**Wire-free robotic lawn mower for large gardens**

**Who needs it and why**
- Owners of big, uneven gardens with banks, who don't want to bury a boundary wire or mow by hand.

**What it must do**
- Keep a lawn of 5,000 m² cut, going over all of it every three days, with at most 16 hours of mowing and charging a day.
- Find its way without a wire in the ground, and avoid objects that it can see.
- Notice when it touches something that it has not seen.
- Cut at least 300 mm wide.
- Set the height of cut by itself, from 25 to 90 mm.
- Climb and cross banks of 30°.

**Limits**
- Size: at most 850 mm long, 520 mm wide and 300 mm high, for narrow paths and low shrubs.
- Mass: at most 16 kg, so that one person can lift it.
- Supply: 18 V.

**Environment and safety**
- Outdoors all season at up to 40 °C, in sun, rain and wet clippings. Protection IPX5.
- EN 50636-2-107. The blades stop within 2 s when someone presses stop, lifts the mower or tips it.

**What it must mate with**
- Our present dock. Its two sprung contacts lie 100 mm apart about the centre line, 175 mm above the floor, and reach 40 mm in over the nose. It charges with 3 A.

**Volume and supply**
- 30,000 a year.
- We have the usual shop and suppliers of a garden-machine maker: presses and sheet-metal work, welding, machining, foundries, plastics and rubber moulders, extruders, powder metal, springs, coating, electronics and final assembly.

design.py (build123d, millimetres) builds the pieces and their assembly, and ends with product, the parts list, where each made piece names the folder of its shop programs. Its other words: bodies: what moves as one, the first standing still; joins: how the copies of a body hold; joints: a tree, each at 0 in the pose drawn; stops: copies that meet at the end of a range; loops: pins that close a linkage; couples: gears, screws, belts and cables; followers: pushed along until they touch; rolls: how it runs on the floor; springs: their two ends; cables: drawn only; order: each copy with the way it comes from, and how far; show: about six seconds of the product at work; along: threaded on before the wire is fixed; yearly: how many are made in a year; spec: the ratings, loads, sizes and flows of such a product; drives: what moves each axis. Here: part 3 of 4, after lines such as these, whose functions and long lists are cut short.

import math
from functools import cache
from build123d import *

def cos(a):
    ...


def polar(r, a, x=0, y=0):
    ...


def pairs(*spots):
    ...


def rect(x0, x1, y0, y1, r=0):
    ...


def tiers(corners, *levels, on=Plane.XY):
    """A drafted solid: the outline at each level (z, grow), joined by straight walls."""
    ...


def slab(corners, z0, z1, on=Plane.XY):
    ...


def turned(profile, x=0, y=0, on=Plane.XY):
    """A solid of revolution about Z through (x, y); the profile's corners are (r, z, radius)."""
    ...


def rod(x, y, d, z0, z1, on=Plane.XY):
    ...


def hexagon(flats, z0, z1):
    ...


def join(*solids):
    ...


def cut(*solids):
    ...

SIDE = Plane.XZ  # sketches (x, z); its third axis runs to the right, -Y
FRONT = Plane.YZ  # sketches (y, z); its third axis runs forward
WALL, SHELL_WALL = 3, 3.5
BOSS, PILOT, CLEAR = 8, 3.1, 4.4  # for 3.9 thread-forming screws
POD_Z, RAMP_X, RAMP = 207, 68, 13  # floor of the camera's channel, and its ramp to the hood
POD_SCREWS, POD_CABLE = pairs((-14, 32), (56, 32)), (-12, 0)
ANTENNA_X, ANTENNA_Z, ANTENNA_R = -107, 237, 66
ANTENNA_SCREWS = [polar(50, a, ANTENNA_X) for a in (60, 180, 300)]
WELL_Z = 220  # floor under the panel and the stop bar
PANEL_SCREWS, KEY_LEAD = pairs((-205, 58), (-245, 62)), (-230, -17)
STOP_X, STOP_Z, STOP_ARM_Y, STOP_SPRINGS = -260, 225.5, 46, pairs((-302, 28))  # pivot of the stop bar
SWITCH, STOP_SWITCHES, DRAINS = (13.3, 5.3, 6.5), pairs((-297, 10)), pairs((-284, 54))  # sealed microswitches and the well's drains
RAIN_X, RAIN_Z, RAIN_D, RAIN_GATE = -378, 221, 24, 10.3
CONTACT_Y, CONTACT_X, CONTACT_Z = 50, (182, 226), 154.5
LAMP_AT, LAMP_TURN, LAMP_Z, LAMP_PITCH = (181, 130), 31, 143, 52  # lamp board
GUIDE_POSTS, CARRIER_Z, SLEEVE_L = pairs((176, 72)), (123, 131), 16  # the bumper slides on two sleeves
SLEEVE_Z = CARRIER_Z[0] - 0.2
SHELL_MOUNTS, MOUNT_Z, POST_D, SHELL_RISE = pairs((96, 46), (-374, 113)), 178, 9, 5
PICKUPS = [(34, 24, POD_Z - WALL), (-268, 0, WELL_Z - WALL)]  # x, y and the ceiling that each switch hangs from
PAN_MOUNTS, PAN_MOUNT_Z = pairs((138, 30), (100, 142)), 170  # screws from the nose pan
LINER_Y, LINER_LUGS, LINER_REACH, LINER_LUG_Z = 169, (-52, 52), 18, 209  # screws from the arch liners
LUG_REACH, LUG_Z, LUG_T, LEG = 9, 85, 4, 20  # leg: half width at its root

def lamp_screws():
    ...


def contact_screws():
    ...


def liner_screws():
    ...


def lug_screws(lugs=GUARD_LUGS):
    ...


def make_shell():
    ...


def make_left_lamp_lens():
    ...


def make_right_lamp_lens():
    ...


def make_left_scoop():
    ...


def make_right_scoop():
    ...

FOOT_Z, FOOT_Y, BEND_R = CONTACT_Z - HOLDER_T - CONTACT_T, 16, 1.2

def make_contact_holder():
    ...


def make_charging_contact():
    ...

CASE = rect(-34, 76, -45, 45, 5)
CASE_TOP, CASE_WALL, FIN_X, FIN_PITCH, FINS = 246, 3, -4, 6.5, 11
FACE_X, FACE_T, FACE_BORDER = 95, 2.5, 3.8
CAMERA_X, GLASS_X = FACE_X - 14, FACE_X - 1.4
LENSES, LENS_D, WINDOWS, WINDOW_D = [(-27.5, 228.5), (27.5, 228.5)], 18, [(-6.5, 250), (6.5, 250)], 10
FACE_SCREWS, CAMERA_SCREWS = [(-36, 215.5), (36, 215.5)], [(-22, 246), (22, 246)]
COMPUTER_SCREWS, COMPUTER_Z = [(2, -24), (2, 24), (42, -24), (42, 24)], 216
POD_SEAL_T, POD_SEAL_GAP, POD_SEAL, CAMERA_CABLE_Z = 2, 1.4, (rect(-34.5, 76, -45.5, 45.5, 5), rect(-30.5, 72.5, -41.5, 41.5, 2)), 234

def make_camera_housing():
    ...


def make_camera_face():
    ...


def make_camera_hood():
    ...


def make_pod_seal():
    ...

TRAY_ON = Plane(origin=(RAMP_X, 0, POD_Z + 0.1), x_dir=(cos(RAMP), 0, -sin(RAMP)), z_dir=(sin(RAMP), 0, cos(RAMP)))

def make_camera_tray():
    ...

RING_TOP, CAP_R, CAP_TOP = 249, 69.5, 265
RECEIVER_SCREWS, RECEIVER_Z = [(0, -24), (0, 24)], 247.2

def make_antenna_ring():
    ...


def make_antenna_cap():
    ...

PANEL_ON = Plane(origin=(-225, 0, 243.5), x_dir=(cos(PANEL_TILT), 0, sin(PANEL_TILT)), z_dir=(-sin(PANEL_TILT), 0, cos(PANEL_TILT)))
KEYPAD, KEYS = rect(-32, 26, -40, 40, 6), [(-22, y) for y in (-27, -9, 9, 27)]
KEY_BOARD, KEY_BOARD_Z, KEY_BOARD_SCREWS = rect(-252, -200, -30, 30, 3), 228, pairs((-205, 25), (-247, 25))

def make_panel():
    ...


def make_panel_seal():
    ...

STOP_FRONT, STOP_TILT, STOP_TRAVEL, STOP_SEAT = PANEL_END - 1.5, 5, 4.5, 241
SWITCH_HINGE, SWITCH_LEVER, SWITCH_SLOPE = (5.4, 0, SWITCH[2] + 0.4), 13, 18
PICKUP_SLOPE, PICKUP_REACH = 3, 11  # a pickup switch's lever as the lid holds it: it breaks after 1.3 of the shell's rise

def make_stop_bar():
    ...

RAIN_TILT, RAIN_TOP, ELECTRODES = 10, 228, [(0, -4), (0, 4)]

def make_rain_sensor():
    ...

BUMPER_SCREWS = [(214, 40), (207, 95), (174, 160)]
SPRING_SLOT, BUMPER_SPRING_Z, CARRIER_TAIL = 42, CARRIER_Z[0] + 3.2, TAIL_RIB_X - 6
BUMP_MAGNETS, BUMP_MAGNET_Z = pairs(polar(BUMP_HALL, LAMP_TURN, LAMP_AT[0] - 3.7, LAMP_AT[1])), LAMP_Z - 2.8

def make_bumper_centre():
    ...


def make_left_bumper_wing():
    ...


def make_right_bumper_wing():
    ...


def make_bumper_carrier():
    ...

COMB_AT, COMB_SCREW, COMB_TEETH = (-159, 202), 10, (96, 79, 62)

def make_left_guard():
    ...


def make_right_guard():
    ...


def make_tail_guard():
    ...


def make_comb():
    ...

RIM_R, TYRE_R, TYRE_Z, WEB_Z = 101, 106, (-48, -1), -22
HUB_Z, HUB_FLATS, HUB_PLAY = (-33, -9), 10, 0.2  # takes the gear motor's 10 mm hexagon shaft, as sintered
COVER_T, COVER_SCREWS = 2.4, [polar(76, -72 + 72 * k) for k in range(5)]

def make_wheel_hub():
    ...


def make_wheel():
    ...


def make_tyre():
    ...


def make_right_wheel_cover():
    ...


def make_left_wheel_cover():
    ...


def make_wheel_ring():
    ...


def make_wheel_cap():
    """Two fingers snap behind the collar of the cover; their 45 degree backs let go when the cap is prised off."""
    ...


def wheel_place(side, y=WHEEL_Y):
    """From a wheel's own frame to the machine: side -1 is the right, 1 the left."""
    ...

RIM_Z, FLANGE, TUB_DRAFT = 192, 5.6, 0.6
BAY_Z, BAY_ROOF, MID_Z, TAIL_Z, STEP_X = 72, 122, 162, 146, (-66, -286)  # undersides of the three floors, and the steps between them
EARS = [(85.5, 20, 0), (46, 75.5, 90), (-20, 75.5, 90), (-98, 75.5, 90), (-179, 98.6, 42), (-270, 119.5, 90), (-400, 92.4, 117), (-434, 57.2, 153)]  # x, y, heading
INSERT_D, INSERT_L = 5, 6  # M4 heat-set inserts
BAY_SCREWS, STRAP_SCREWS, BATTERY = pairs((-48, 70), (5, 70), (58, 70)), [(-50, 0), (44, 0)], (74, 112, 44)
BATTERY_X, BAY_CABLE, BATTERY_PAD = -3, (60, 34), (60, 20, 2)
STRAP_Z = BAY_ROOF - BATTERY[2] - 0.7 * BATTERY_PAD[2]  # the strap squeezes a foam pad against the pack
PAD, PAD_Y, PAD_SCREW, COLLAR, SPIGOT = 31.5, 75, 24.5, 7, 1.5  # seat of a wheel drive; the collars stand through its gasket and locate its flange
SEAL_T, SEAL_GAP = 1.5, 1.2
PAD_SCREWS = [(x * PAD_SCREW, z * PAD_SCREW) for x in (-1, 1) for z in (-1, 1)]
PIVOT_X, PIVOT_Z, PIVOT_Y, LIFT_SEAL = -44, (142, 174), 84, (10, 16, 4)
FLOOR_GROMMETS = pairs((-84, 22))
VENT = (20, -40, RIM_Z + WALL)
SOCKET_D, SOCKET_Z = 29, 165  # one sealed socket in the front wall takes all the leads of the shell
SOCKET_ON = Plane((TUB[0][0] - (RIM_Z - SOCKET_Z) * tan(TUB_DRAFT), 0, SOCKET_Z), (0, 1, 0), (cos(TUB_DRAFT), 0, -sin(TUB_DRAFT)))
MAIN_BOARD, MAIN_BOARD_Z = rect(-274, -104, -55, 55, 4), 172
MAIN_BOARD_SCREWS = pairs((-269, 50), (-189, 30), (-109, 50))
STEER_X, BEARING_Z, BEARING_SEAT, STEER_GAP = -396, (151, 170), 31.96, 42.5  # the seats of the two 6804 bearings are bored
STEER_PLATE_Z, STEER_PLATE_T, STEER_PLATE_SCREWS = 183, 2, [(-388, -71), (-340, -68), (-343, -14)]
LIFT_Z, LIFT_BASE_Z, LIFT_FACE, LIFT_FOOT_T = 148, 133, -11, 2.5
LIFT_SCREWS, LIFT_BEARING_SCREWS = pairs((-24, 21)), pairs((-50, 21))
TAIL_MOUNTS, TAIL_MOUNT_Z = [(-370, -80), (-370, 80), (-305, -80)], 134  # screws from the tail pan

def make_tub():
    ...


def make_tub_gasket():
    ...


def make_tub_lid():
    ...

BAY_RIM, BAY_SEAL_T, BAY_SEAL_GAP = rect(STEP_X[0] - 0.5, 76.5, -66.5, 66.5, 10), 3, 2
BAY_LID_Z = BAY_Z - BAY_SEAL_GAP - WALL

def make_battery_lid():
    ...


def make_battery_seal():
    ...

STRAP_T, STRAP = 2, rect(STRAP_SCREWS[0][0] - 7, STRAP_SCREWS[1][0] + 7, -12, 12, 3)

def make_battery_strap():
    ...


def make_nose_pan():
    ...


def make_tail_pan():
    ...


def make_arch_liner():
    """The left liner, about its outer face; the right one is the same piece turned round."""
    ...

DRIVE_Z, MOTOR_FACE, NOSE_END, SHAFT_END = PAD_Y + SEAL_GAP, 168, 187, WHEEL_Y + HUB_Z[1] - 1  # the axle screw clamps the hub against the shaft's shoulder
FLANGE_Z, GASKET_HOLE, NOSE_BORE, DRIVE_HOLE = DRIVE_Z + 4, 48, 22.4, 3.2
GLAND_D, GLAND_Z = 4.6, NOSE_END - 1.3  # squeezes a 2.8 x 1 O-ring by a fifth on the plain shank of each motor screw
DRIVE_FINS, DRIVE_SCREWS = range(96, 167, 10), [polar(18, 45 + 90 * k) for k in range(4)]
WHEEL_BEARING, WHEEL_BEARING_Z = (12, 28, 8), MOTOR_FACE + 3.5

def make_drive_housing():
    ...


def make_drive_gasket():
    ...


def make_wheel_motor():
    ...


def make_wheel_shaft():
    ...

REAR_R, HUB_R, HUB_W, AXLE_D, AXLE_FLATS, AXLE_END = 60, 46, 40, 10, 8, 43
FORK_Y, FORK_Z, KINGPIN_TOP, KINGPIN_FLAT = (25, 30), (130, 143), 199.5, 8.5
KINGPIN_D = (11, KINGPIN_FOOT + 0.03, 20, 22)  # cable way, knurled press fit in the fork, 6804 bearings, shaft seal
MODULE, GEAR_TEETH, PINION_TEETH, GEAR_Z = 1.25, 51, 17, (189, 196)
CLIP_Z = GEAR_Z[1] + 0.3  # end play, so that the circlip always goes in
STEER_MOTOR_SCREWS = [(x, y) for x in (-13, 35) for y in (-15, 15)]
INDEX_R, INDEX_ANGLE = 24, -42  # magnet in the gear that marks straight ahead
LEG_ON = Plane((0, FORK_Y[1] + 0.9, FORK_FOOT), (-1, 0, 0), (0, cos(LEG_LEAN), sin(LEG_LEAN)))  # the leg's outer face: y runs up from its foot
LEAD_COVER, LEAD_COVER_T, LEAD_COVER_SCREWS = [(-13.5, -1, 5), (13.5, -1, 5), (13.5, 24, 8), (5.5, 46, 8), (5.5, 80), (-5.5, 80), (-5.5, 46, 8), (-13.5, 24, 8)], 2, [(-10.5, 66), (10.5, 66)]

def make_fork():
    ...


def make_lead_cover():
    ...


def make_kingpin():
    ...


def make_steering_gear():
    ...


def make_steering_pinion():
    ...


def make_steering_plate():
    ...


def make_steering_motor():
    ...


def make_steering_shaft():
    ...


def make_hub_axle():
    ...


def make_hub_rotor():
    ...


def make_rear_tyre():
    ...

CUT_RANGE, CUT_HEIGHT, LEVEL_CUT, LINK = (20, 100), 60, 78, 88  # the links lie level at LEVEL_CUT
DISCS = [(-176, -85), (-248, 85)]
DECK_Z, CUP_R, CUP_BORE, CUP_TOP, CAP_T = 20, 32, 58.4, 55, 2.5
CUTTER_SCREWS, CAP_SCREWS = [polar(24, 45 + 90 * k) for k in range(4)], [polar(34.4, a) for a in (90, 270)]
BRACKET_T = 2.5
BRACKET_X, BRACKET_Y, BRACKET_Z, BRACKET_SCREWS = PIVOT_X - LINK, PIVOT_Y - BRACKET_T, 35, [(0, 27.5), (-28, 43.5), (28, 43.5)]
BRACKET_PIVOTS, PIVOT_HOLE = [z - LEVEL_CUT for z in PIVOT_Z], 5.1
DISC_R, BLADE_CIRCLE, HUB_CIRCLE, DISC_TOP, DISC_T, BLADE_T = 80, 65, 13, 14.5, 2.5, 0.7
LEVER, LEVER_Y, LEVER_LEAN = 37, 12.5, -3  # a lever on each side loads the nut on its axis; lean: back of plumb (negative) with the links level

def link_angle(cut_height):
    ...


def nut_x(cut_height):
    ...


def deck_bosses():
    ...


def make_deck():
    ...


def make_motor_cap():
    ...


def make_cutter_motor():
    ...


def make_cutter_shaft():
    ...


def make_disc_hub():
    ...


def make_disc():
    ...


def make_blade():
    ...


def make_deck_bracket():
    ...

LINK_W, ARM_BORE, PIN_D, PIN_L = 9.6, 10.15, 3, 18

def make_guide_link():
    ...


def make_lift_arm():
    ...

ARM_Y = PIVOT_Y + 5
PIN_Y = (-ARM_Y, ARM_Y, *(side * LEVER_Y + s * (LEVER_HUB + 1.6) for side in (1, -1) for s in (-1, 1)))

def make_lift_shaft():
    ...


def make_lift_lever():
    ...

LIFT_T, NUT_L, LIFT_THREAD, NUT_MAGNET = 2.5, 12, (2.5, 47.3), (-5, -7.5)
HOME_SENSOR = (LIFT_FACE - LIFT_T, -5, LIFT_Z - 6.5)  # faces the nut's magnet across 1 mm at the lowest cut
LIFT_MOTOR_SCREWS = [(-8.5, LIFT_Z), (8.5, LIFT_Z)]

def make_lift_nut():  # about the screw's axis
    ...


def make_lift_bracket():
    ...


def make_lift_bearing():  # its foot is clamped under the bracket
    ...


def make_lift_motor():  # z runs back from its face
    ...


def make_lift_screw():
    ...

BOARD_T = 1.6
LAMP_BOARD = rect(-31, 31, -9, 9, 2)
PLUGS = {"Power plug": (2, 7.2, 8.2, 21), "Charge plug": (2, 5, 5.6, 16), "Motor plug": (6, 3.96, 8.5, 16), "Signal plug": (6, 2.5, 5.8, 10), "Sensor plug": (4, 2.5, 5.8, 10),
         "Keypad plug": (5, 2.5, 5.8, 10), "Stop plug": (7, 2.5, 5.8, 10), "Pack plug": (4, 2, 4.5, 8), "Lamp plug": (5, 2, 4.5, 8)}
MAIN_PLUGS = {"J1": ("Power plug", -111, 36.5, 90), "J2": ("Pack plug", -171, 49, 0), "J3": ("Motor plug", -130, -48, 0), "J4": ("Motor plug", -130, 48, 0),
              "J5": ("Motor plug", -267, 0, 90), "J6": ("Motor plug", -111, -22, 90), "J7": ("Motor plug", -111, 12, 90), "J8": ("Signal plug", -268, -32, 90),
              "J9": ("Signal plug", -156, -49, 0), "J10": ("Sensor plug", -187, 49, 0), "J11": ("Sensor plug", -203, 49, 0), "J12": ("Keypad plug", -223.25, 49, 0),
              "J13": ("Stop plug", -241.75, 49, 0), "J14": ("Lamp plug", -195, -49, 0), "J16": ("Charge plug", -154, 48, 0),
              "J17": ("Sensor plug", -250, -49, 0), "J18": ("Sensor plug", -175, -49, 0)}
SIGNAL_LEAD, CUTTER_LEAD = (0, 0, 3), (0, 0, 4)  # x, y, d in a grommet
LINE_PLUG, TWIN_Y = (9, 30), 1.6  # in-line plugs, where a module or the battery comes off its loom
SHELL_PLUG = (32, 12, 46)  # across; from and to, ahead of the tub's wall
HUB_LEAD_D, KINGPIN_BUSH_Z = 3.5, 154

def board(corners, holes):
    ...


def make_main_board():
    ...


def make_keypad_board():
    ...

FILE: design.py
def make_lamp_board():
    return board(LAMP_BOARD, [(-LAMP_PITCH / 2, 0), (LAMP_PITCH / 2, 0)])


def main_plugs(kind):
    return [Location((x, y, MAIN_BOARD_Z + BOARD_T), turn) for name, x, y, turn in MAIN_PLUGS.values() if name == kind]


def make_plug(kind):
    """A keyed header with its plug."""
    pins, pitch, depth, height = PLUGS[kind]
    half = ((pins - 1) * pitch + 4.4) / 2
    with BuildPart() as plug:
        join(slab(rect(-half, half, -depth / 2, depth / 2), 0, height * 0.6), slab(rect(-half + 0.6, half - 0.6, -depth / 2 + 0.6, depth / 2 - 1.4), 1, height))
        join(slab(rect(-1.5, 1.5, 0, depth / 2), 1, height - 1))
    return plug.part


# ---------------------------------------------------------------- other bought parts
def make_tapping_screw(d, length):
    with BuildPart() as screw:
        join(turned([(0, -length), (0.1 * d, -length), (d / 2, 0.8 * d - length), (d / 2, 0), (0.95 * d, 0), (0.95 * d, 0.48 * d), (0.62 * d, 0.83 * d), (0, 0.83 * d)]))
        cut(*cross_recess(d, 0.83 * d))
    return screw.part


def cross_recess(d, top):
    return [slab(rect(-a * d, a * d, -b * d, b * d), top - 0.4 * d, top + 1) for a, b in ((0.1, 0.5), (0.5, 0.1))]


def make_pan_screw(d, length):
    r, k = {3: (2.8, 2.4), 4: (4, 3.1)}[d]
    with BuildPart() as screw:
        join(turned([(0, -length), (0.39 * d, -length), (d / 2, 0.12 * d - length), (d / 2, 0), (r, 0), (r, 0.45 * k), (0.6 * r, k), (0, k)]))
        cut(*cross_recess(d, k))
    return screw.part


def make_cap_screw(d, length):
    r, key = {3: (2.75, 2.5), 6: (5, 5)}[d]
    with BuildPart() as screw:
        join(turned([(0, -length), (0.39 * d, -length), (d / 2, 0.11 * d - length), (d / 2, 0), (r, 0), (r, 0.9 * d), (r - 0.1 * d, d), (0, d)]))
        cut(hexagon(key, 0.45 * d, d + 1))
    return screw.part


def make_shoulder_screw():
    with BuildPart() as screw:
        join(turned([(0, -9.5), (2.5, -9.5), (2.5, -2.4), (1.93, -2.4), (1.93, 0), (3, 0), (3, 10), (5, 10), (5, 14.5), (0, 14.5)]))
        cut(hexagon(3, 12.1, 15))
    return screw.part


def make_blade_screw():
    with BuildPart() as screw:
        join(turned([(0, -7), (2, -7), (2, 0), (2.75, 0), (2.75, 1), (4.6, 1), (4.6, 2.2), (3, 3.6), (0, 3.6)]))
        cut(*cross_recess(4, 3.6))
    return screw.part


def make_nut(d, flats, height, collar=0):
    with BuildPart() as nut:
        join(hexagon(flats, 0, height), rod(0, 0, 0.9 * flats, 0, collar or height))
        cut(rod(0, 0, d, -1, 2 * height))
    return nut.part


def make_ring(bore, outside, height):
    """Washers, sleeves, bearing rings, pins, magnets, windows and coil springs."""
    with BuildPart() as ring:
        with BuildSketch():
            Circle(outside / 2)
            if bore:
                Circle(bore / 2, mode=Mode.SUBTRACT)
        extrude(amount=height)
    return ring.part


def make_insert(d, length):
    with BuildPart() as insert:
        join(turned(rect(d / 2, d / 2 + 0.5, -length, 0)))
    return insert.part


def make_o_ring(bore, cord):
    with BuildPart() as ring:
        Torus((bore + cord) / 2, cord / 2)
    return ring.part


def make_shaft_seal(d, outside, width):
    with BuildPart() as seal:
        join(turned([(d / 2 + 1, 0), (outside / 2, 0), (outside / 2, width), (outside / 2 - 1.2, width), (outside / 2 - 1.2, 1.4), (d / 2 + 2, 1.4), (d / 2 + 2, width - 1), (d / 2, width - 1), (d / 2, width - 2)]))
    return seal.part


def make_circlip():
    inner, width, lug_height, lug_width, gap, hole = 9.5, 2.6, 4, 4, 3.6, 2  # DIN 471, 20 x 1.2
    across = gap / 2 + lug_width / 2
    with BuildPart() as clip:
        with BuildSketch() as flat:
            with Locations((0, 0.2 * width)):
                Circle(inner + 0.8 * width)
            with Locations((-across, -0.6 * inner), (across, -0.6 * inner)):
                Rectangle(lug_width, inner + lug_height, align=(Align.CENTER, Align.MAX))
            Circle(inner + lug_height, mode=Mode.INTERSECT)
            Circle(inner, mode=Mode.SUBTRACT)
            Rectangle(gap, inner + 2 * lug_height, align=(Align.CENTER, Align.MAX), mode=Mode.SUBTRACT)
            fillet(flat.vertices(), 0.15 * width)
            down = math.sqrt((inner + lug_height - hole) ** 2 - across ** 2)
            with Locations((-across, -down), (across, -down)):
                Circle(hole / 2, mode=Mode.SUBTRACT)
        extrude(amount=1.2)
    return clip.part


def make_grommet(*cables):
    """A push-in grommet whose web hugs each cable (x, y, d); without cables, the vent. Its holes are drawn as stretched by the cables"""
    with BuildPart() as grommet:
        join(turned([(0, -2.5), (4.4, -2.5), (4.4, -5.5), (5.6, -5.5), (7.1, -3), (6.4, -3), (6.4, 0), (8, 0), (8, 2, 0.8), (4.4, 2), (4.4, -0.5), (0, -0.5)]))
        for x, y, d in cables:
            cut(rod(x, y, d, -3, 0))
    return grommet.part


def make_line_plug(*cables):
    """A mated in-line plug along Z, round its cables (x, y, d)."""
    r, length = LINE_PLUG[0] / 2, LINE_PLUG[1]
    with BuildPart() as plug:
        join(turned([(0, 0), (r - 1, 0), (r, 6), (r, length - 6), (r - 1, length), (0, length)]))
        cut(*(rod(x, y, d, -1, length + 1) for x, y, d in cables))
    return plug.part


def make_shell_socket():
    """A panel socket: its flange presses a gasket on the inside of the wall, its threaded barrel stands out."""
    r, face = SOCKET_D / 2, -WALL - SEAL_GAP
    with BuildPart() as socket:
        join(turned([(0, -9), (r - 1, -9), (r - 1, -7), (r + 3.5, -7), (r + 3.5, face), (r, face), (r, SHELL_PLUG[1] + 6), (0, SHELL_PLUG[1] + 6)]))
    return socket.part


def make_shell_plug():
    d, start, end = SHELL_PLUG
    with BuildPart() as plug:
        join(turned([(0, start + 6), (SOCKET_D / 2, start + 6), (SOCKET_D / 2, start - 2), (d / 2 + 1.5, start - 2), (d / 2 + 1.5, start + 12), (d / 2 - 2, start + 14), (d / 2 - 3, end), (0, end)]))
    return plug.part


def make_block(x, y, z, r=1):
    """The battery, its pad and the small sensors."""
    with BuildPart() as block:
        with BuildSketch():
            RectangleRounded(x, y, r)
        extrude(amount=z)
    return block.part


def make_computer():
    with BuildPart() as computer:
        join(slab(rect(-3, 47, -29, 29, 2), 0, 1.6), slab(rect(7, 37, -20, 20, 1), 1, 9), slab(rect(10, 34, -14, 14), POD_Z + CASE_WALL - COMPUTER_Z, 1))
        cut(*(rod(x, y, 3.2, -1, 3) for x, y in COMPUTER_SCREWS))
    return computer.part


def make_camera():
    back = CAMERA_X
    with BuildPart() as camera:
        join(slab([(-38, 222), (38, 222), (38, 236), (25, 254), (-25, 254), (-38, 236)], back - 1.6, back, FRONT))
        join(*(turned([(0, back - 1), (7.2, back - 1), (7.2, FACE_X - 2), (5.5, FACE_X - 2), (3, FACE_X - 4), (0, FACE_X - 3)], y, z, FRONT) for y, z in LENSES))
        join(*(rod(y, z, 6, back - 1, FACE_X - 2, FRONT) for y, z in WINDOWS))
        cut(*(rod(y, z, 3.2, 70, 90, FRONT) for y, z in CAMERA_SCREWS))
    return camera.part


def make_receiver():
    with BuildPart() as receiver:
        join(rod(0, 0, 60, 0, 1.6), slab(rect(-18, 18, -18, 18, 3), 1, 6), slab(rect(-12.5, 12.5, -12.5, 12.5, 2), 5, 10), slab(rect(-11, 11, -9, 9), -3, 1))
        cut(*(rod(x, y, 3.2, -1, 3) for x, y in RECEIVER_SCREWS))
    return receiver.part


def make_switch_case():
    x, _, z = SWITCH_HINGE
    with BuildPart() as case:
        add(make_block(*SWITCH, 0.4))
        cut(rod(x, z, 1.3, -1.7, 1.7, SIDE))
    return case.part


def make_switch_lever(slope=SWITCH_SLOPE):
    with BuildPart() as lever:
        join(*(Pos(*SWITCH_HINGE) * Rot(0, slope, 0) * part for part in (rod(0, 0, 1.2, -1.6, 1.6, SIDE), slab(rect(-SWITCH_LEVER, 0, -1.6, 1.6), -0.15, 0.15))))
    return lever.part


def make_keypad():
    with BuildPart() as keypad:
        join(slab(KEYPAD, 0, 0.6), *(tiers(rect(x - 5, x + 5, y - 7, y + 7, 2), (0.3, 0), (1.4, -0.8)) for x, y in KEYS))
        cut(slab(rect(-10, 20, -32, 32, 5), 0.35, 1))
    return keypad.part


# ---------------------------------------------------------------- where the pieces go
UP, DOWN, LEFT, RIGHT, AHEAD, BACK = (0, 0, 1), (0, 0, -1), (0, 1, 0), (0, -1, 0), (1, 0, 0), (-1, 0, 0)
SIDES = (-1, 1)  # right, left
DROOP = link_angle(CUT_HEIGHT)
DECK_AT = Location((LINK * (1 - cos(DROOP)), 0, CUT_HEIGHT))
DISC_AT = [DECK_AT * Pos(x, y) * Rot(0, 0, turn) for (x, y), turn in zip(DISCS, (30, 90))]
BLADE_AT = [disc * Rot(0, 0, 120 * k) * Pos(BLADE_CIRCLE, 0) for disc in DISC_AT for k in range(3)]
LAMP_BOARD_AT = [Location((LAMP_AT[0], s * LAMP_AT[1], LAMP_Z - BOARD_T), 90 + s * LAMP_TURN) for s in SIDES]
REAR_AXLE_AT = Location((STEER_X, 0, REAR_R), (90, 0, 0))
STEER_MOTOR_AT = Location((STEER_X, -STEER_GAP, STEER_PLATE_Z))
LIFT_MOTOR_AT = Location((LIFT_FACE, 0, LIFT_Z), (0, -90, 0))
STOP_SPRING, BUMPER_SPRING = (0.7, 6.4, STOP_SEAT - WELL_Z), (0.7, 6, SPRING_SLOT - BOSS / 2)  # wire, outside, fitted length
FLIP = Rot(180, 0, 0)
LINE_X, TOP_Z, STOP_Y, RAIN_Y, LAMP_PLUG_AT = -165, 211.5, -32, 16, (152, 70, 158)  # middles of the in-line plugs under the shell
PICKUP_AT = [Pos(*at) * FLIP for at in PICKUPS]
LEAD_COVER_AT = Pos(STEER_X, 0) * LEG_ON.location
POST_FOOT = MOUNT_Z - WALL - SHELL_RISE
BAY_LEADS = [(-36, 57, 100, 5), (-42, 64, 88, 2.5)]  # the battery's leads: y at the pack, x, z, d


def facing(x, y, z, way):
    return Plane(origin=(x, y, z), z_dir=way).location


def on_pivot(z, y):
    """On a chassis pivot of the deck's linkage, turned as the links hang."""
    return Location((PIVOT_X, y, z), (90, 0, 0)) * Rot(0, 0, -DROOP)


def bracket_place(side):
    return DECK_AT * Pos(BRACKET_X, side * BRACKET_Y) * Rot(0, 0, 90 - 90 * side)


def in_line(x, y, z, way):
    return facing(x, y, z, way) * Pos(0, 0, -LINE_PLUG[1] / 2)


def spot(place, x=0, y=0, z=0):
    return [round(v, 3) for v in (place * Pos(x, y, z)).position]


if __name__ == "__main__":
    tap29 = {length: make_tapping_screw(2.9, length) for length in (9.5, 13)}
    tap39 = {length: make_tapping_screw(3.9, length) for length in (13, 22, 38)}
    pan = {size: make_pan_screw(*size) for size in ((3, 6), (3, 8), (4, 6), (4, 8), (4, 10))}
    plug = {kind: make_plug(kind) for kind in PLUGS}
    holder, contact, lamp_board, comb, liner = make_contact_holder(), make_charging_contact(), make_lamp_board(), make_comb(), make_arch_liner()
    wheel_hub, wheel, tyre, wheel_ring, wheel_cap = make_wheel_hub(), make_wheel(), make_tyre(), make_wheel_ring(), make_wheel_cap()
    drive_housing, drive_gasket, wheel_motor, wheel_shaft = make_drive_housing(), make_drive_gasket(), make_wheel_motor(), make_wheel_shaft()
    motor_cap, cutter_motor, cutter_shaft = make_motor_cap(), make_cutter_motor(), make_cutter_shaft()
    disc_hub, disc, blade, blade_screw, insert = make_disc_hub(), make_disc(), make_blade(), make_blade_screw(), make_insert(4, INSERT_L)
    deck_bracket, guide_link, lift_arm, pivot_screw = make_deck_bracket(), make_guide_link(), make_lift_arm(), make_shoulder_screw()
    wheel_inner, wheel_outer, wheel_seal = make_ring(12, 17.1, 8), make_ring(17.2, 28, 8), make_shaft_seal(12, 28, 7)
    steer_inner, steer_outer = make_ring(20, 23.8, 7), make_ring(23.9, 32, 7)
    washer, axle_washer, magnet, small_magnet = make_ring(4.3, 12, 1), make_ring(6.6, 22, 2), make_ring(0, 6, 3), make_ring(0, 4, 2)
    signal_grommet, floor_grommet = make_grommet(SIGNAL_LEAD), make_grommet(CUTTER_LEAD)
    line_plug, twin_plug = make_line_plug(SIGNAL_LEAD), make_line_plug(*pairs((0, TWIN_Y, 1.4)))
    switch_case, switch_lever, small_washer, screw_ring = make_switch_case(), make_switch_lever(), make_ring(3.2, 7, 0.5), make_o_ring(2.8, 1)
    spring_pin, electrode, hall_sensor = make_ring(1.8, PIN_D, PIN_L), make_ring(0, 3, 10), make_block(18, 6, 3)
    lens_glass, window_glass = make_ring(0, LENS_D, 1.2), make_ring(0, WINDOW_D, 1.2)
    stop_spring, bumper_spring = (make_ring(d - 2 * wire, d, length) for wire, d, length in (STOP_SPRING, BUMPER_SPRING))
    drive_screw, axle_screw, axle_nut, pivot_nut = make_cap_screw(3, 25), make_cap_screw(6, 16), make_nut(10, 16, 8.4, 11.4), make_nut(5, 8, 4.7, 6.2)
    pivot_insert, lift_seal, sleeve = make_insert(5, 8), make_shaft_seal(*LIFT_SEAL), make_ring(4.2, BOSS, SLEEVE_L)
    lift_lever, pickup_lever, post_sleeve = make_lift_lever(), make_switch_lever(PICKUP_SLOPE), make_ring(4.2, 6, WALL + SHELL_RISE)

    assembly = Compound(children=[
        # chassis
        Location() * make_tub(),  # Tub-1
        Location() * make_tub_gasket(),  # Tub gasket-1
        Location() * make_tub_lid(),  # Tub lid-1
        *[Pos(x, y, RIM_Z) * insert for x, y, _ in pairs(*EARS)],  # Lid insert
        *[Pos(x, y, RIM_Z + WALL) * pan[4, 8] for x, y, _ in pairs(*EARS)],  # Lid screw
        Pos(*VENT) * make_grommet(),  # Vent-1
        *[Pos(x, y, MID_Z + WALL) * floor_grommet for x, y in FLOOR_GROMMETS],  # Floor grommet
        SOCKET_ON.location * make_shell_socket(),  # Shell socket-1
        SOCKET_ON.location * Pos(0, 0, -WALL - (SEAL_GAP + SEAL_T) / 2) * make_ring(SOCKET_D, SOCKET_D + 7, SEAL_T),  # Socket gasket-1
        SOCKET_ON.location * make_nut(SOCKET_D, 36, 4),  # Socket nut-1
        SOCKET_ON.location * make_shell_plug(),  # Shell plug-1
        Pos(0, 0, MAIN_BOARD_Z) * make_main_board(),  # Main board-1
        *[Pos(x, y, MAIN_BOARD_Z + BOARD_T) * tap29[9.5] for x, y in MAIN_BOARD_SCREWS],  # Main board screw
        *[place * plug["Power plug"] for place in main_plugs("Power plug")],  # Power plug
        *[place * plug["Charge plug"] for place in main_plugs("Charge plug")],  # Charge plug
        *[place * plug["Motor plug"] for place in main_plugs("Motor plug")],  # Motor plug
        *[place * plug["Signal plug"] for place in main_plugs("Signal plug")],  # Signal plug
        *[place * plug["Sensor plug"] for place in main_plugs("Sensor plug")],  # Sensor plug
        *[place * plug["Keypad plug"] for place in main_plugs("Keypad plug")],  # Keypad plug
        *[place * plug["Stop plug"] for place in main_plugs("Stop plug")],  # Stop plug
        *[place * plug["Pack plug"] for place in main_plugs("Pack plug")],  # Pack plug
        *[place * plug["Lamp plug"] for place in main_plugs("Lamp plug")],  # Lamp plug
        Pos(BATTERY_X, 0, BAY_ROOF - BATTERY[2]) * make_block(*BATTERY, 4),  # Battery-1
        in_line(BAY_LEADS[0][1], 0, BAY_LEADS[0][2], LEFT) * make_line_plug((0, 0, BAY_LEADS[0][3])),  # Battery plug-1

        in_line(BAY_LEADS[1][1], 0, BAY_LEADS[1][2], LEFT) * make_line_plug((0, 0, BAY_LEADS[1][3])),  # Battery data plug-1
        Pos(0, 0, STRAP_Z - STRAP_T) * make_battery_strap(),  # Battery strap-1
        Pos(BATTERY_X, 0, STRAP_Z) * make_block(*BATTERY_PAD),  # Battery pad-1
        *[facing(x, y, STRAP_Z - STRAP_T, DOWN) * tap39[13] for x, y in STRAP_SCREWS],  # Strap screw
        Pos(0, 0, BAY_Z - (BAY_SEAL_GAP + BAY_SEAL_T) / 2) * make_battery_seal(),  # Battery seal-1
        Location() * make_battery_lid(),  # Battery lid-1
        *[facing(x, y, BAY_Z, DOWN) * insert for x, y in BAY_SCREWS],  # Battery lid insert
        *[facing(x, y, BAY_LID_Z, DOWN) * pan[4, 10] for x, y in BAY_SCREWS],  # Battery lid screw
        Location() * make_tail_pan(),  # Tail pan-1
        *[facing(x, y, TAIL_MOUNT_Z - WALL, DOWN) * tap39[13] for x, y in TAIL_MOUNTS],  # Tail pan screw
        # front wheel drives
        *[wheel_place(s, PAD_Y + (SEAL_GAP - SEAL_T) / 2) * drive_gasket for s in SIDES],  # Drive gasket
        *[wheel_place(s, 0) * drive_housing for s in SIDES],  # Drive housing
        *[wheel_place(s, FLANGE_Z + 0.02) * Pos(x, y) * tap39[13] for s in SIDES for x, y in PAD_SCREWS],  # Housing screw
        *[wheel_place(s, 0) * wheel_motor for s in SIDES],  # Wheel motor
        *[wheel_place(s, 0) * wheel_shaft for s in SIDES],  # Wheel shaft
        *[wheel_place(s, GLAND_Z + 0.65) * Pos(x, y) * screw_ring for s in SIDES for x, y in DRIVE_SCREWS],  # Motor screw seal
        *[wheel_place(s, NOSE_END) * Pos(x, y) * small_washer for s in SIDES for x, y in DRIVE_SCREWS],  # Motor screw washer
        *[wheel_place(s, NOSE_END + 0.5) * Pos(x, y) * drive_screw for s in SIDES for x, y in DRIVE_SCREWS],  # Wheel motor screw
        *[wheel_place(s, WHEEL_BEARING_Z) * wheel_outer for s in SIDES],  # Wheel bearing outer
        *[wheel_place(s, WHEEL_BEARING_Z) * wheel_inner for s in SIDES],  # Wheel bearing inner
        *[wheel_place(s, WHEEL_BEARING_Z + WHEEL_BEARING[2]) * wheel_seal for s in SIDES],  # Wheel seal
        # front wheels
        *[wheel_place(s) * wheel_hub for s in SIDES],  # Wheel hub
        *[wheel_place(s) * wheel for s in SIDES],  # Wheel
        *[wheel_place(s) * tyre for s in SIDES],  # Tyre
        *[wheel_place(s) * wheel_ring for s in SIDES],  # Wheel ring
        wheel_place(-1) * make_right_wheel_cover(),  # Right wheel cover-1
        wheel_place(1) * make_left_wheel_cover(),  # Left wheel cover-1
        *[wheel_place(s) * facing(x, y, WEB_Z - WALL, DOWN) * tap29[13] for s in SIDES for x, y in COVER_SCREWS],  # Cover screw
        *[wheel_place(s) * Pos(0, 0, HUB_Z[1]) * axle_washer for s in SIDES],  # Axle washer
        *[wheel_place(s) * Pos(0, 0, HUB_Z[1] + 2) * axle_screw for s in SIDES],  # Axle screw
        *[wheel_place(s) * wheel_cap for s in SIDES],  # Wheel cap
        # steered wheel
        *[Pos(STEER_X, 0, z) * steer_outer for z in BEARING_Z],  # Kingpin bearing outer
        *[Pos(STEER_X, 0, z) * steer_inner for z in BEARING_Z],  # Kingpin bearing inner
        Pos(STEER_X, 0, BEARING_Z[0]) * FLIP * make_shaft_seal(22, 32, 5),  # Kingpin seal-1
        Pos(STEER_X, 0) * make_fork(),  # Fork-1
        Pos(STEER_X, 0) * make_kingpin(),  # Kingpin-1
        Pos(STEER_X, 0, KINGPIN_BUSH_Z) * make_ring(HUB_LEAD_D, KINGPIN_D[0] + 1, 8),  # Kingpin bush-1
        REAR_AXLE_AT * make_hub_axle(),  # Hub axle-1
        REAR_AXLE_AT * make_hub_rotor(),  # Hub rotor-1
        REAR_AXLE_AT * make_rear_tyre(),  # Rear tyre-1
        *[facing(STEER_X, s * FORK_Y[1], REAR_R, (0, s, 0)) * axle_nut for s in SIDES],  # Axle nut
        LEAD_COVER_AT * make_lead_cover(),  # Lead cover-1
        *[LEAD_COVER_AT * Pos(x, y, LEAD_COVER_T) * pan[3, 8] for x, y in LEAD_COVER_SCREWS],  # Lead cover screw
        Pos(STEER_X, 0) * make_steering_gear(),  # Steering gear-1
        Pos(*polar(INDEX_R, INDEX_ANGLE, STEER_X), GEAR_Z[0]) * small_magnet,  # Steering magnet-1
        Pos(STEER_X, 0, CLIP_Z) * make_circlip(),  # Circlip-1
        Pos(0, 0, STEER_PLATE_Z) * make_steering_plate(),  # Steering plate-1
        *[Pos(x, y, STEER_PLATE_Z + STEER_PLATE_T) * tap39[13] for x, y in STEER_PLATE_SCREWS],  # Steering plate screw
        STEER_MOTOR_AT * make_steering_motor(),  # Steering motor-1
        STEER_MOTOR_AT * make_steering_shaft(),  # Steering shaft-1
        *[STEER_MOTOR_AT * Pos(x, y, STEER_PLATE_T) * pan[4, 6] for x, y in STEER_MOTOR_SCREWS],  # Steering motor screw
        Pos(STEER_X, -STEER_GAP) * make_steering_pinion(),  # Steering pinion-1
        Pos(*polar(INDEX_R + 4, INDEX_ANGLE, STEER_X), STEER_PLATE_Z + STEER_PLATE_T) * Rot(0, 0, INDEX_ANGLE) * hall_sensor,  # Steering sensor-1
        # deck lift
        Location() * make_lift_bracket(),  # Lift bracket-1
        *[Pos(x, y, LIFT_BASE_Z + LIFT_T) * tap29[9.5] for x, y in LIFT_SCREWS],  # Lift bracket screw
        Location() * make_lift_bearing(),  # Lift bearing-1
        *[Pos(x, y, LIFT_BASE_Z + LIFT_T) * tap29[13] for x, y in LIFT_BEARING_SCREWS],  # Lift bearing screw
        LIFT_MOTOR_AT * make_lift_motor(),  # Lift motor-1
        LIFT_MOTOR_AT * make_lift_screw(),  # Lift screw-1
        *[facing(LIFT_FACE - LIFT_T, y, z, BACK) * pan[3, 6] for y, z in LIFT_MOTOR_SCREWS],  # Lift motor screw
        Pos(nut_x(CUT_HEIGHT), 0, LIFT_Z) * make_lift_nut(),  # Lift nut-1
        on_pivot(PIVOT_Z[1], 0) * make_lift_shaft(),  # Lift shaft-1
        *[on_pivot(PIVOT_Z[1], y) * lift_lever for y in (LEVER_Y, -LEVER_Y)],  # Lift lever
        facing(nut_x(CUT_HEIGHT) + NUT_L / 2 - 2, NUT_MAGNET[0], LIFT_Z + NUT_MAGNET[1], AHEAD) * small_magnet,  # Lift magnet-1
        Plane(HOME_SENSOR, LEFT, BACK).location * hall_sensor,  # Lift sensor-1
        *[facing(PIVOT_X, s * (PIVOT_Y - 0.3), PIVOT_Z[1], (0, -s, 0)) * lift_seal for s in SIDES],  # Lift shaft seal
        *[on_pivot(PIVOT_Z[1], s * ARM_Y) * lift_arm for s in SIDES],  # Lift arm
        *[on_pivot(PIVOT_Z[1], y) * facing(0, -PIN_L / 2, 0, LEFT) * spring_pin for y in PIN_Y],  # Spring pin
        *[on_pivot(PIVOT_Z[0], s * ARM_Y) * guide_link for s in SIDES],  # Guide link
        *[facing(PIVOT_X, s * PIVOT_Y, PIVOT_Z[0], (0, s, 0)) * pivot_insert for s in SIDES],  # Pivot insert
        *[facing(PIVOT_X, s * PIVOT_Y, PIVOT_Z[0], (0, s, 0)) * pivot_screw for s in SIDES],  # Chassis pivot
        *[bracket_place(s) * facing(0, BRACKET_T, z, LEFT) * pivot_screw for s in SIDES for z in BRACKET_PIVOTS],  # Deck pivot
        *[bracket_place(s) * facing(0, 0, z, RIGHT) * pivot_nut for s in SIDES for z in BRACKET_PIVOTS],  # Pivot nut
        # cutting deck
        DECK_AT * make_deck(),  # Deck-1
        *[bracket_place(s) * deck_bracket for s in SIDES],  # Deck bracket
        *[DECK_AT * Pos(x, y, BRACKET_Z + BRACKET_T) * tap39[13] for x, y in deck_bosses()],  # Deck bracket screw
        *[DECK_AT * Pos(*at) * cutter_motor for at in DISCS],  # Cutter motor
        *[place * cutter_shaft for place in DISC_AT],  # Cutter shaft
        *[DECK_AT * Pos(*at) * facing(x, y, DECK_Z, DOWN) * pan[3, 8] for at in DISCS for x, y in CUTTER_SCREWS],  # Cutter motor screw
        *[DECK_AT * Pos(*at) * motor_cap for at in DISCS],  # Motor cap
        *[DECK_AT * Pos(*at) * Pos(x, y, CUP_TOP + CAP_T) * tap29[9.5] for at in DISCS for x, y in CAP_SCREWS],  # Motor cap screw
        *[place * disc_hub for place in DISC_AT],  # Disc hub
        *[place * Pos(0, 0, DISC_TOP - 1) * washer for place in DISC_AT],  # Hub washer
        *[place * Pos(0, 0, DISC_TOP - 1) * FLIP * pan[4, 10] for place in DISC_AT],  # Hub screw
        *[place * disc for place in DISC_AT],  # Disc
        *[place * Pos(*polar(HUB_CIRCLE, 60 + 120 * k), DISC_TOP - DISC_T) * FLIP * pan[4, 8] for place in DISC_AT for k in range(3)],  # Disc screw
        *[place * Pos(0, 0, 1) * FLIP * insert for place in BLADE_AT],  # Blade insert
        *[place * blade for place in BLADE_AT],  # Blade
        *[place * Pos(0, 0, 1) * FLIP * blade_screw for place in BLADE_AT],  # Blade screw
        # shell
        Location() * make_shell(),  # Shell-1
        *[Pos(x, y, POST_FOOT) * post_sleeve for x, y in SHELL_MOUNTS],  # Post sleeve
        *[Pos(x, y, POST_FOOT - 1) * washer for x, y in SHELL_MOUNTS],  # Post washer
        *[facing(x, y, POST_FOOT - 1, DOWN) * tap39[22] for x, y in SHELL_MOUNTS],  # Shell screw
        *[place * switch_case for place in PICKUP_AT],  # Pickup switch
        *[place * pickup_lever for place in PICKUP_AT],  # Pickup switch lever
        *[place * line_plug for place in (in_line(LINE_X, KEY_LEAD[1], TOP_Z, BACK), *(in_line(*at, LEFT) for at in pairs(LAMP_PLUG_AT)))],  # Line plug
        *[Pos(LINE_X + LINE_PLUG[1] / 2, y, TOP_Z) * Rot(0, -90, 0) * twin_plug for y in (STOP_Y, RAIN_Y)],  # Twin plug
        Location() * make_nose_pan(),  # Nose pan-1
        *[facing(x, y, PAN_MOUNT_Z - WALL, DOWN) * tap39[13] for x, y in PAN_MOUNTS],  # Nose pan screw
        *[Location((0, s * LINER_Y, 0), 90 - 90 * s) * liner for s in SIDES],  # Arch liner
        *[facing(x, y, LINER_LUG_Z - WALL, DOWN) * tap39[13] for x, y in liner_screws()],  # Liner screw
        Location() * make_right_lamp_lens(),  # Right lamp lens-1
        Location() * make_left_lamp_lens(),  # Left lamp lens-1
        *[place * lamp_board for place in LAMP_BOARD_AT],  # Lamp board
        *[facing(x, y, LAMP_Z - BOARD_T, DOWN) * tap29[9.5] for x, y in lamp_screws()],  # Lamp screw
        Location() * make_right_scoop(),  # Right scoop-1
        Location() * make_left_scoop(),  # Left scoop-1
        *[Pos(0, s * CONTACT_Y) * holder for s in SIDES],  # Contact holder
        *[Pos(0, s * CONTACT_Y) * contact for s in SIDES],  # Charging contact
        *[facing(x, y, FOOT_Z, DOWN) * tap29[9.5] for x, y in contact_screws()],  # Contact screw
        TRAY_ON.location * make_camera_tray(),  # Camera tray-1
        Location() * make_camera_housing(),  # Camera housing-1
        Pos(0, 0, COMPUTER_Z) * make_computer(),  # Vision computer-1
        *[Pos(x, y, COMPUTER_Z + BOARD_T) * pan[3, 6] for x, y in COMPUTER_SCREWS],  # Computer screw
        *[place * signal_grommet for place in (Pos(*POD_CABLE, POD_Z + CASE_WALL), facing(CASE[1][0] - 3.3, 0, CAMERA_CABLE_Z, BACK))],  # Camera grommet
        Pos(0, 0, CASE_TOP) * make_pod_seal(),  # Pod seal-1
        Location() * make_camera_face(),  # Camera face-1
        *[facing(CASE[1][0] + FACE_T, y, z, AHEAD) * pan[3, 6] for y, z in FACE_SCREWS],  # Face screw
        Location() * make_camera(),  # Stereo camera-1
        *[facing(CAMERA_X - BOARD_T, y, z, BACK) * tap29[9.5] for y, z in CAMERA_SCREWS],  # Camera screw
        *[facing(GLASS_X, y, z, AHEAD) * lens_glass for y, z in LENSES],  # Lens glass
        *[facing(GLASS_X, y, z, AHEAD) * window_glass for y, z in WINDOWS],  # Window glass
        Location() * make_camera_hood(),  # Camera hood-1
        *[facing(x, y, POD_Z - WALL, DOWN) * tap39[38] for x, y in POD_SCREWS],  # Pod screw
        Pos(ANTENNA_X, 0) * make_antenna_ring(),  # Antenna ring-1
        Pos(ANTENNA_X, 0, RECEIVER_Z) * make_receiver(),  # Receiver-1
        *[Pos(ANTENNA_X + x, y, RECEIVER_Z + BOARD_T) * tap29[9.5] for x, y in RECEIVER_SCREWS],  # Receiver screw
        Pos(ANTENNA_X, 0, RING_TOP + 0.8) * make_o_ring(127, 2),  # Antenna seal-1
        Pos(ANTENNA_X, 0) * make_antenna_cap(),  # Antenna cap-1
        *[facing(x, y, ANTENNA_Z - WALL, DOWN) * tap29[13] for x, y in ANTENNA_SCREWS],  # Antenna screw
        Location() * make_panel(),  # Panel-1
        PANEL_ON.location * make_keypad(),  # Keypad-1
        Pos(0, 0, KEY_BOARD_Z) * make_keypad_board(),  # Keypad board-1
        Pos(*KEY_LEAD, WELL_Z) * signal_grommet,  # Keypad grommet-1
        Pos(0, 0, WELL_Z) * make_panel_seal(),  # Panel seal-1
        *[facing(x, y, KEY_BOARD_Z, DOWN) * tap29[9.5] for x, y in KEY_BOARD_SCREWS],  # Keypad board screw
        *[facing(x, y, WELL_Z - WALL, DOWN) * tap29[13] for x, y in PANEL_SCREWS],  # Panel screw
        Location() * make_stop_bar(),  # Stop bar-1
        *[Pos(x, y, WELL_Z) * switch_case for x, y in STOP_SWITCHES],  # Stop switch
        *[Pos(x, y, WELL_Z) * switch_lever for x, y in STOP_SWITCHES],  # Stop switch lever
        *[Pos(x, y, WELL_Z) * stop_spring for x, y in STOP_SPRINGS],  # Stop spring
        Pos(RAIN_X, 0) * make_rain_sensor(),  # Rain sensor-1
        *[Pos(RAIN_X + x, y, RAIN_TOP - 9.2) * electrode for x, y in ELECTRODES],  # Rain electrode
        # bumper and guards
        Location() * make_bumper_carrier(),  # Bumper carrier-1
        Location() * make_bumper_centre(),  # Bumper centre-1
        Location() * make_right_bumper_wing(),  # Right bumper wing-1
        Location() * make_left_bumper_wing(),  # Left bumper wing-1
        *[Pos(x, y, CARRIER_Z[0] + WALL) * tap39[13] for x, y in pairs(*BUMPER_SCREWS)],  # Bumper screw
        *[Pos(x, y, BUMP_MAGNET_Z - 3) * magnet for x, y in BUMP_MAGNETS],  # Bumper magnet
        *[facing(x + SPRING_SLOT, y, BUMPER_SPRING_Z, BACK) * bumper_spring for x, y in GUIDE_POSTS],  # Bumper spring
        *[Pos(x, y, SLEEVE_Z) * sleeve for x, y in GUIDE_POSTS],  # Guide sleeve
        *[Pos(x, y, SLEEVE_Z - 1) * washer for x, y in GUIDE_POSTS],  # Guide washer
        *[facing(x, y, SLEEVE_Z - 1, DOWN) * tap39[38] for x, y in GUIDE_POSTS],  # Guide screw
        Location() * make_right_guard(),  # Right guard-1
        Location() * make_left_guard(),  # Left guard-1
        Location() * make_tail_guard(),  # Tail guard-1
        *[facing(x, y, LUG_Z, DOWN) * tap39[13] for x, y in pairs(*lug_screws())],  # Guard screw
        *[Pos(x, y) * comb for x, y in pairs(COMB_AT)],  # Comb
        *[facing(x - COMB_SCREW, y, LUG_Z, DOWN) * tap39[13] for x, y in pairs(COMB_AT)],  # Comb screw
    ])


# ---------------------------------------------------------------- the product
def made(material, finish, *names, **more):
    return {name: {"folder": name.lower().replace(" ", "_"), "material": material, "finish": finish, **more} for name in names}


def bought(what, *names, **more):
    return {name: {"bought": what, **more} for name in names}


def thread(d, pitch, start, end, male=False):
    return {"male": male, "d": d, "pitch": pitch, "from": list(start), "to": list(end)}


def copies(name, count, group=0):
    """The names of count copies, the group-th such set."""
    return [f"{name}-{group * count + k + 1}" for k in range(count)]


def each(k, *names):
    return [f"{name}-{k + 1}" for name in names]


def put(what, way=None, travel=40):
    step = {"put": [what] if isinstance(what, str) else what}
    return {**step, "from": list(way), "travel": travel} if way else step


def group(name, *steps):
    return {"group": name, "steps": list(steps)}


def hinge(name, on, moves, at, axis, **more):
    return {"name": name, "type": "hinge", "on": on, "moves": moves, "at": list(at), "axis": list(axis), **more}


BLACK, GRAPHITE, ORANGE, SILVER = "#1b1b1d plastic", "#3c3d42 plastic", "#f0672b plastic", "#b9b7b4 paint"
STAINLESS, RUBBER = {"material": "stainless steel 304", "finish": "stainless steel"}, {"material": "rubber NBR", "finish": "black rubber"}
WHEEL_UNIT = "42 mm brushless planetary gear motor with braking driver, Hall sensors and spring-applied 4.5 Nm brake, 18 V 2.5 A, 78:1, 4.5 Nm, 50 rpm"
HUB_UNIT = "sealed, geared brushless hub motor with braking driver, Hall sensors and spring-applied 2.5 Nm brake, 18 V 2 A, 2.5 Nm, 100 rpm"
STEER_UNIT = "worm gear motor 58 x 40 with encoder, 18 V 0.8 A, 1 Nm, 45 rpm"
LIFT_UNIT = "25 mm gear motor with encoder, thrust bearing and M6 lead screw with an end journal, 18 V 0.4 A, 0.25 Nm, 100 rpm"
CUTTER_UNIT = "sealed 57 mm brushless motor with braking driver, 18 V 4 A, 0.2 Nm, 3000 rpm"
SWITCH_UNIT = "sealed microswitch 13.3 x 6.5 x 5.3 with lever and leads, for a moulded pocket, break contact, 2 A, IP67"
PICKUP_UNIT = "sealed microswitch 13.3 x 6.5 x 5.3 with lever and side leads, make contact, 2 A, IP67"
GROMMET = "push-in sealing grommet for a 12 mm hole and"
HANDS, ENDS, OUTWARD = ("right", "left"), ("front", "rear"), (RIGHT, LEFT)

PIECES = {
    **made("ASA", SILVER, "Shell", "Antenna cap"),
    **made("ASA", GRAPHITE, "Camera hood", "Panel"), **made("ASA", "#e0181c plastic", "Stop bar"), **made("ASA", ORANGE, "Wheel ring"),
    **made("ASA", BLACK, "Left scoop", "Right scoop", "Contact holder", "Camera face", "Camera tray", "Antenna ring", "Rain sensor", "Bumper centre", "Left bumper wing",
           "Right bumper wing", "Left wheel cover", "Right wheel cover", "Wheel cap"),
    **made("PC", "#f4f4f4 plastic", "Left lamp lens", "Right lamp lens"),
    **made("PP", BLACK, "Left guard", "Right guard", "Tail guard"), **made("PP", ORANGE, "Comb"),
    **made("PP-GF30", BLACK, "Tub", "Tub lid", "Battery lid", "Nose pan", "Tail pan", "Arch liner", "Wheel", "Deck", "Motor cap", "Lead cover"),
    **made("PA6-GF30", BLACK, "Disc", "Guide link", "Lift arm", "Lift lever", "Lift bearing", "Bumper carrier", "Steering gear"),
    **made("sintered steel", "steel", "Steering pinion"), **made("sintered stainless steel", "stainless steel", "Wheel hub"),
    **made("zinc", "zinc", "Lift nut", threads=[thread(6, 1, (-NUT_L / 2, 0, 0), (NUT_L / 2, 0, 0))]),
    **made("TPE", "black rubber", "Tyre"), **made("rubber NR", "black rubber", "Rear tyre"),
    **made("rubber EPDM", "black rubber", "Tub gasket", "Drive gasket"), **made("foam", "black rubber", "Battery seal", "Pod seal", "Panel seal"),  # closed-cell EPDM foam, squeezed by a third
    **made("aluminium A380", "black paint", "Camera housing", "Fork"), **made("aluminium A380", "aluminium", "Drive housing"),
    **made("stainless steel 303", "stainless steel", "Kingpin", "Lift shaft"), **made("aluminium 6061-T6", "aluminium", "Disc hub"),
    **made("steel DC01", "zinc steel", "Battery strap", "Steering plate", "Lift bracket", "Deck bracket"),
    **made("brass C260", "nickel", "Charging contact"), **made("stainless steel 420", "stainless steel", "Blade"),
    **made("stainless steel 304", "stainless steel", "Stop spring", "Bumper spring"),
    **made("FR4", "green plastic", "Main board", "Keypad board", "Lamp board"),

    **bought(WHEEL_UNIT, "Wheel motor", grams=610, finish="zinc steel", threads=[thread(3, 0.5, (x, y, MOTOR_FACE), (x, y, MOTOR_FACE - 8)) for x, y in DRIVE_SCREWS]),
    **bought(WHEEL_UNIT, "Wheel shaft", grams=42, finish="steel", threads=[thread(6, 1, (0, 0, SHAFT_END), (0, 0, SHAFT_END - 18))]),
    **bought(HUB_UNIT, "Hub axle", grams=480, finish="zinc steel", threads=[thread(10, 1.5, (0, 0, s * FORK_Y[0]), (0, 0, s * AXLE_END), True) for s in SIDES]),
    **bought(HUB_UNIT, "Hub rotor", grams=330, finish="black paint"),
    **bought(STEER_UNIT, "Steering motor", grams=340, finish="zinc steel", threads=[thread(4, 0.7, (x, y, 0), (x, y, -6)) for x, y in STEER_MOTOR_SCREWS]),
    **bought(STEER_UNIT, "Steering shaft", grams=13, finish="steel"),
    **bought(LIFT_UNIT, "Lift motor", grams=100, finish="zinc steel", threads=[thread(3, 0.5, (0, y, 0), (0, y, -6)) for y, _ in LIFT_MOTOR_SCREWS]),
    **bought(LIFT_UNIT, "Lift screw", grams=15, finish="steel", threads=[thread(6, 1, (0, 0, LIFT_THREAD[0]), (0, 0, LIFT_THREAD[1]), True)]),
    **bought(CUTTER_UNIT, "Cutter motor", grams=330, finish="aluminium", threads=[thread(3, 0.5, (x, y, DECK_Z + WALL), (x, y, DECK_Z + WALL + 7)) for x, y in CUTTER_SCREWS]),
    **bought(CUTTER_UNIT, "Cutter shaft", grams=11, finish="steel", threads=[thread(4, 0.7, (0, 0, DISC_TOP), (0, 0, DISC_TOP + 13))]),
    **bought("lithium-ion battery pack 18 V 10 Ah with protection board, fuse and thermistor", "Battery", grams=900, finish="#20407a plastic"),
    **bought("sealed stereo camera module with depth sensor, 5 V 1.5 W, IP67", "Stereo camera", grams=30, finish="black plastic"),
    **bought("vision computer module with heat spreader and radios, 5 V 5 W", "Vision computer", grams=55, finish="green plastic"),
    **bought("RTK satellite receiver with patch antenna, 5 V 0.8 W", "Receiver", grams=70, finish="green plastic"),
    **bought("membrane keypad, 4 keys and status window", "Keypad", grams=4, finish="#17181a plastic"),
    **bought("potted Hall sensor 5 V, 18 x 6 x 3", "Steering sensor", "Lift sensor", grams=2, finish="black plastic"),
    **bought(SWITCH_UNIT, "Stop switch", material="pbt", grams=0.7, finish="black plastic"), **bought(SWITCH_UNIT, "Stop switch lever", grams=0.1, **STAINLESS),
    **bought(PICKUP_UNIT, "Pickup switch", material="pbt", grams=0.7, finish="black plastic"), **bought(PICKUP_UNIT, "Pickup switch lever", grams=0.1, **STAINLESS),
    **bought("self-adhesive foam pad 60 x 20 x 2", "Battery pad", material="foam", finish="black rubber"),
    **bought("cover glass 18 x 1.2", "Lens glass", material="glass", finish="clear", grams=0.8),
    **bought("cover glass 10 x 1.2", "Window glass", material="glass", finish="clear", grams=0.3),
    # each header and its plug, and each in-line pair, is drawn as one piece
    **bought("sealed in-line plug and socket, 5-pin, 2 A", "Line plug", grams=3, finish="black plastic"),
    **bought("sealed in-line plug and socket, 4-pin, 2 A", "Battery data plug", grams=3, finish="black plastic"),
    **bought("keyed round panel socket, 26-pin, 5 A, IP68, for a 29 mm hole", "Shell socket", grams=22, finish="black plastic",
             threads=[thread(SOCKET_D, 1.5, (0, 0, -WALL), (0, 0, SHELL_PLUG[1] + 6), True)]),
    **bought("flat panel gasket 29 x 36 x 1.5, nbr", "Socket gasket", **RUBBER),
    **bought("panel nut M29 x 1.5", "Socket nut", material="PA6", finish="black plastic", threads=[thread(SOCKET_D, 1.5, (0, 0, 0), (0, 0, 4))]),
    **bought("keyed round cable plug with coupling ring, 26-pin, 5 A, IP68", "Shell plug", grams=30, finish="black plastic",
             threads=[thread(SOCKET_D, 1.5, (0, 0, SHELL_PLUG[1] - 2), (0, 0, SHELL_PLUG[1] + 6))]),
    **bought("sealed in-line plug and socket, 2-pin, 2 A", "Twin plug", grams=3, finish="black plastic"),
    **bought("in-line plug and socket, 2-pin, 30 A", "Battery plug", grams=4, finish="black plastic"),
    **bought("XT60 board socket and plug, 30 A, 60 A peak", "Power plug", grams=7, finish="white plastic"),
    **bought("XT30 board socket and plug, 15 A", "Charge plug", grams=2, finish="white plastic"),
    **bought("JST VH 6-pin header and plug, 10 A", "Motor plug", grams=4, finish="white plastic"),
    **bought("JST XH 6-pin header and plug, 3 A", "Signal plug", grams=1, finish="white plastic"),
    **bought("JST XH 4-pin header and plug, 3 A", "Sensor plug", grams=1, finish="white plastic"),
    **bought("JST XH 5-pin header and plug, 3 A", "Keypad plug", grams=1, finish="white plastic"),
    **bought("JST XH 7-pin header and plug, 3 A", "Stop plug", grams=1, finish="white plastic"),
    **bought("JST PH 4-pin header and plug, 2 A", "Pack plug", grams=0.5, finish="white plastic"),
    **bought("JST PH 5-pin header and plug, 2 A", "Lamp plug", grams=0.6, finish="white plastic"),
    **bought("BEARING 6001", "Wheel bearing outer", "Wheel bearing inner"),
    **bought("ball bearing 6804-2RS, 20 x 32 x 7", "Kingpin bearing outer", "Kingpin bearing inner", material="bearing steel 100Cr6", finish="steel"),
    **bought("rotary shaft seal 12 x 28 x 7, type A, nbr", "Wheel seal", **RUBBER), **bought("rotary shaft seal 22 x 32 x 5, type A, nbr", "Kingpin seal", **RUBBER),
    **bought(f"{GROMMET} one 3 mm cable", "Camera grommet", "Keypad grommet", **RUBBER), **bought(f"{GROMMET} one 4 mm cable", "Floor grommet", **RUBBER),
    **bought("sealing cable bush 12 x 3.5 x 8", "Kingpin bush", **RUBBER), **bought("push-in membrane vent for a 12 mm hole, IP67", "Vent", **RUBBER),
    **bought("ISO7089 M3", "Motor screw washer"), **bought("ORING 2.8x1", "Motor screw seal"),
    **bought("rotary shaft seal 10 x 16 x 4, type A, nbr", "Lift shaft seal", **RUBBER), **bought("ORING 127x2", "Antenna seal"),
    **bought("MAGNET 6x3", "Bumper magnet"), **bought("MAGNET 4x2", "Steering magnet", "Lift magnet"),
    **bought("TAPPING 2.9x9.5", "Main board screw", "Lift bracket screw", "Motor cap screw", "Contact screw", "Camera screw", "Keypad board screw",
             "Lamp screw", "Receiver screw"),
    **bought("TAPPING 2.9x13", "Cover screw", "Antenna screw", "Panel screw", "Lift bearing screw"),
    **bought("TAPPING 3.9x13", "Strap screw", "Housing screw", "Steering plate screw", "Deck bracket screw", "Bumper screw", "Guard screw", "Comb screw",
             "Nose pan screw", "Tail pan screw", "Liner screw"),
    **bought("TAPPING 3.9x22", "Shell screw"), **bought("TAPPING 3.9x38", "Guide screw", "Pod screw"),
    # the machine screws have a thread-locking patch that their names leave out
    **bought("ISO7045 M3x6", "Lift motor screw", "Computer screw"), **bought("ISO7045 M3x8", "Cutter motor screw", "Lead cover screw"), **bought("ISO7045 M3x6", "Face screw", finish="blackened steel"),
    **bought("ISO7045 M4x6", "Steering motor screw"), **bought("ISO7045 M4x8", "Disc screw", "Lid screw"), **bought("ISO7045 M4x10", "Hub screw", "Battery lid screw"),
    **bought("ISO4762 M3x25", "Wheel motor screw"), **bought("ISO4762 M6x16", "Axle screw"),
    **bought("ISO7040 M10", "Axle nut"), **bought("ISO7040 M5", "Pivot nut"), **bought("INSERT M5x8", "Pivot insert"), **bought("INSERT M4x6", "Blade insert", "Lid insert", "Battery lid insert"),
    **bought("ISO2338 3x10", "Rain electrode", **STAINLESS), **bought("round spacer 8 x 4.2 x 16, stainless", "Guide sleeve", **STAINLESS),
    **bought("round spacer 6 x 4.2 x 8, stainless", "Post sleeve", **STAINLESS),
    **bought("large or penny washer ISO7093 M4, 12 x 1, zinc steel", "Hub washer", "Guide washer", "Post washer", material="steel", finish="zinc steel"),
    **bought("extra large washer ISO7094 M6, 22 x 2, zinc steel", "Axle washer", material="steel", finish="zinc steel"),
    **bought("shaft circlip DIN 471 20 x 1.2, groove 19 x 1.3", "Circlip", material="spring steel", finish="blackened steel", grams=1.3),
    **bought("coiled spring pin ISO 8750 3 x 18", "Spring pin", material="spring steel", finish="blackened steel"),
    **bought("shoulder screw 6 x 10, M5, ISO 7379, 12.9", "Chassis pivot", "Deck pivot", material="steel", finish="zinc steel", threads=[thread(5, 0.8, (0, 0, -2.4), (0, 0, -9.5), True)]),
    **bought("shouldered blade screw M4 x 7 for robotic mowers", "Blade screw", **STAINLESS, threads=[thread(4, 0.7, (0, 0, 0), (0, 0, -7), True)]),
}

BODIES = {
    "frame": ["Tub-1"],
    **{f"{hand} wheel": [*each(k, "Wheel shaft", "Wheel bearing inner", "Wheel hub", "Wheel", "Tyre", "Wheel ring", "Axle washer", "Axle screw", "Wheel cap"),
                         f"{hand.title()} wheel cover-1", *copies("Cover screw", 5, k)] for k, hand in enumerate(HANDS)},
    "fork": [*each(0, "Fork", "Kingpin", "Kingpin bush", "Hub axle", "Steering gear", "Steering magnet", "Circlip", "Lead cover"), *copies("Lead cover screw", 2),
             *copies("Axle nut", 2), *copies("Kingpin bearing inner", 2)],
    "rear wheel": each(0, "Hub rotor", "Rear tyre"),
    "pinion": each(0, "Steering shaft", "Steering pinion"),
    "lift screw": ["Lift screw-1"],
    "lift nut": each(0, "Lift nut", "Lift magnet"),
    "lift lever": ["Lift lever-1"],
    "second lever": ["Lift lever-2"],
    "lift arms": ["Lift shaft-1", *copies("Lift arm", 2), *copies("Spring pin", len(PIN_Y))],
    **{f"{hand} guide link": each(k, "Guide link") for k, hand in enumerate(HANDS)},
    "deck": ["Deck-1", *copies("Deck bracket", 2), *copies("Deck bracket screw", 6), *copies("Deck pivot", 4), *copies("Pivot nut", 4), *copies("Cutter motor", 2),
             *copies("Cutter motor screw", 8), *copies("Motor cap", 2), *copies("Motor cap screw", 4)],
    **{f"{hand} disc": [*each(k, "Cutter shaft", "Disc hub", "Hub washer", "Hub screw", "Disc"), *copies("Disc screw", 3, k), *copies("Blade insert", 3, k),
                        *copies("Blade screw", 3, k)] for k, hand in enumerate(HANDS)},
    **{f"blade {k + 1}": each(k, "Blade") for k in range(6)},
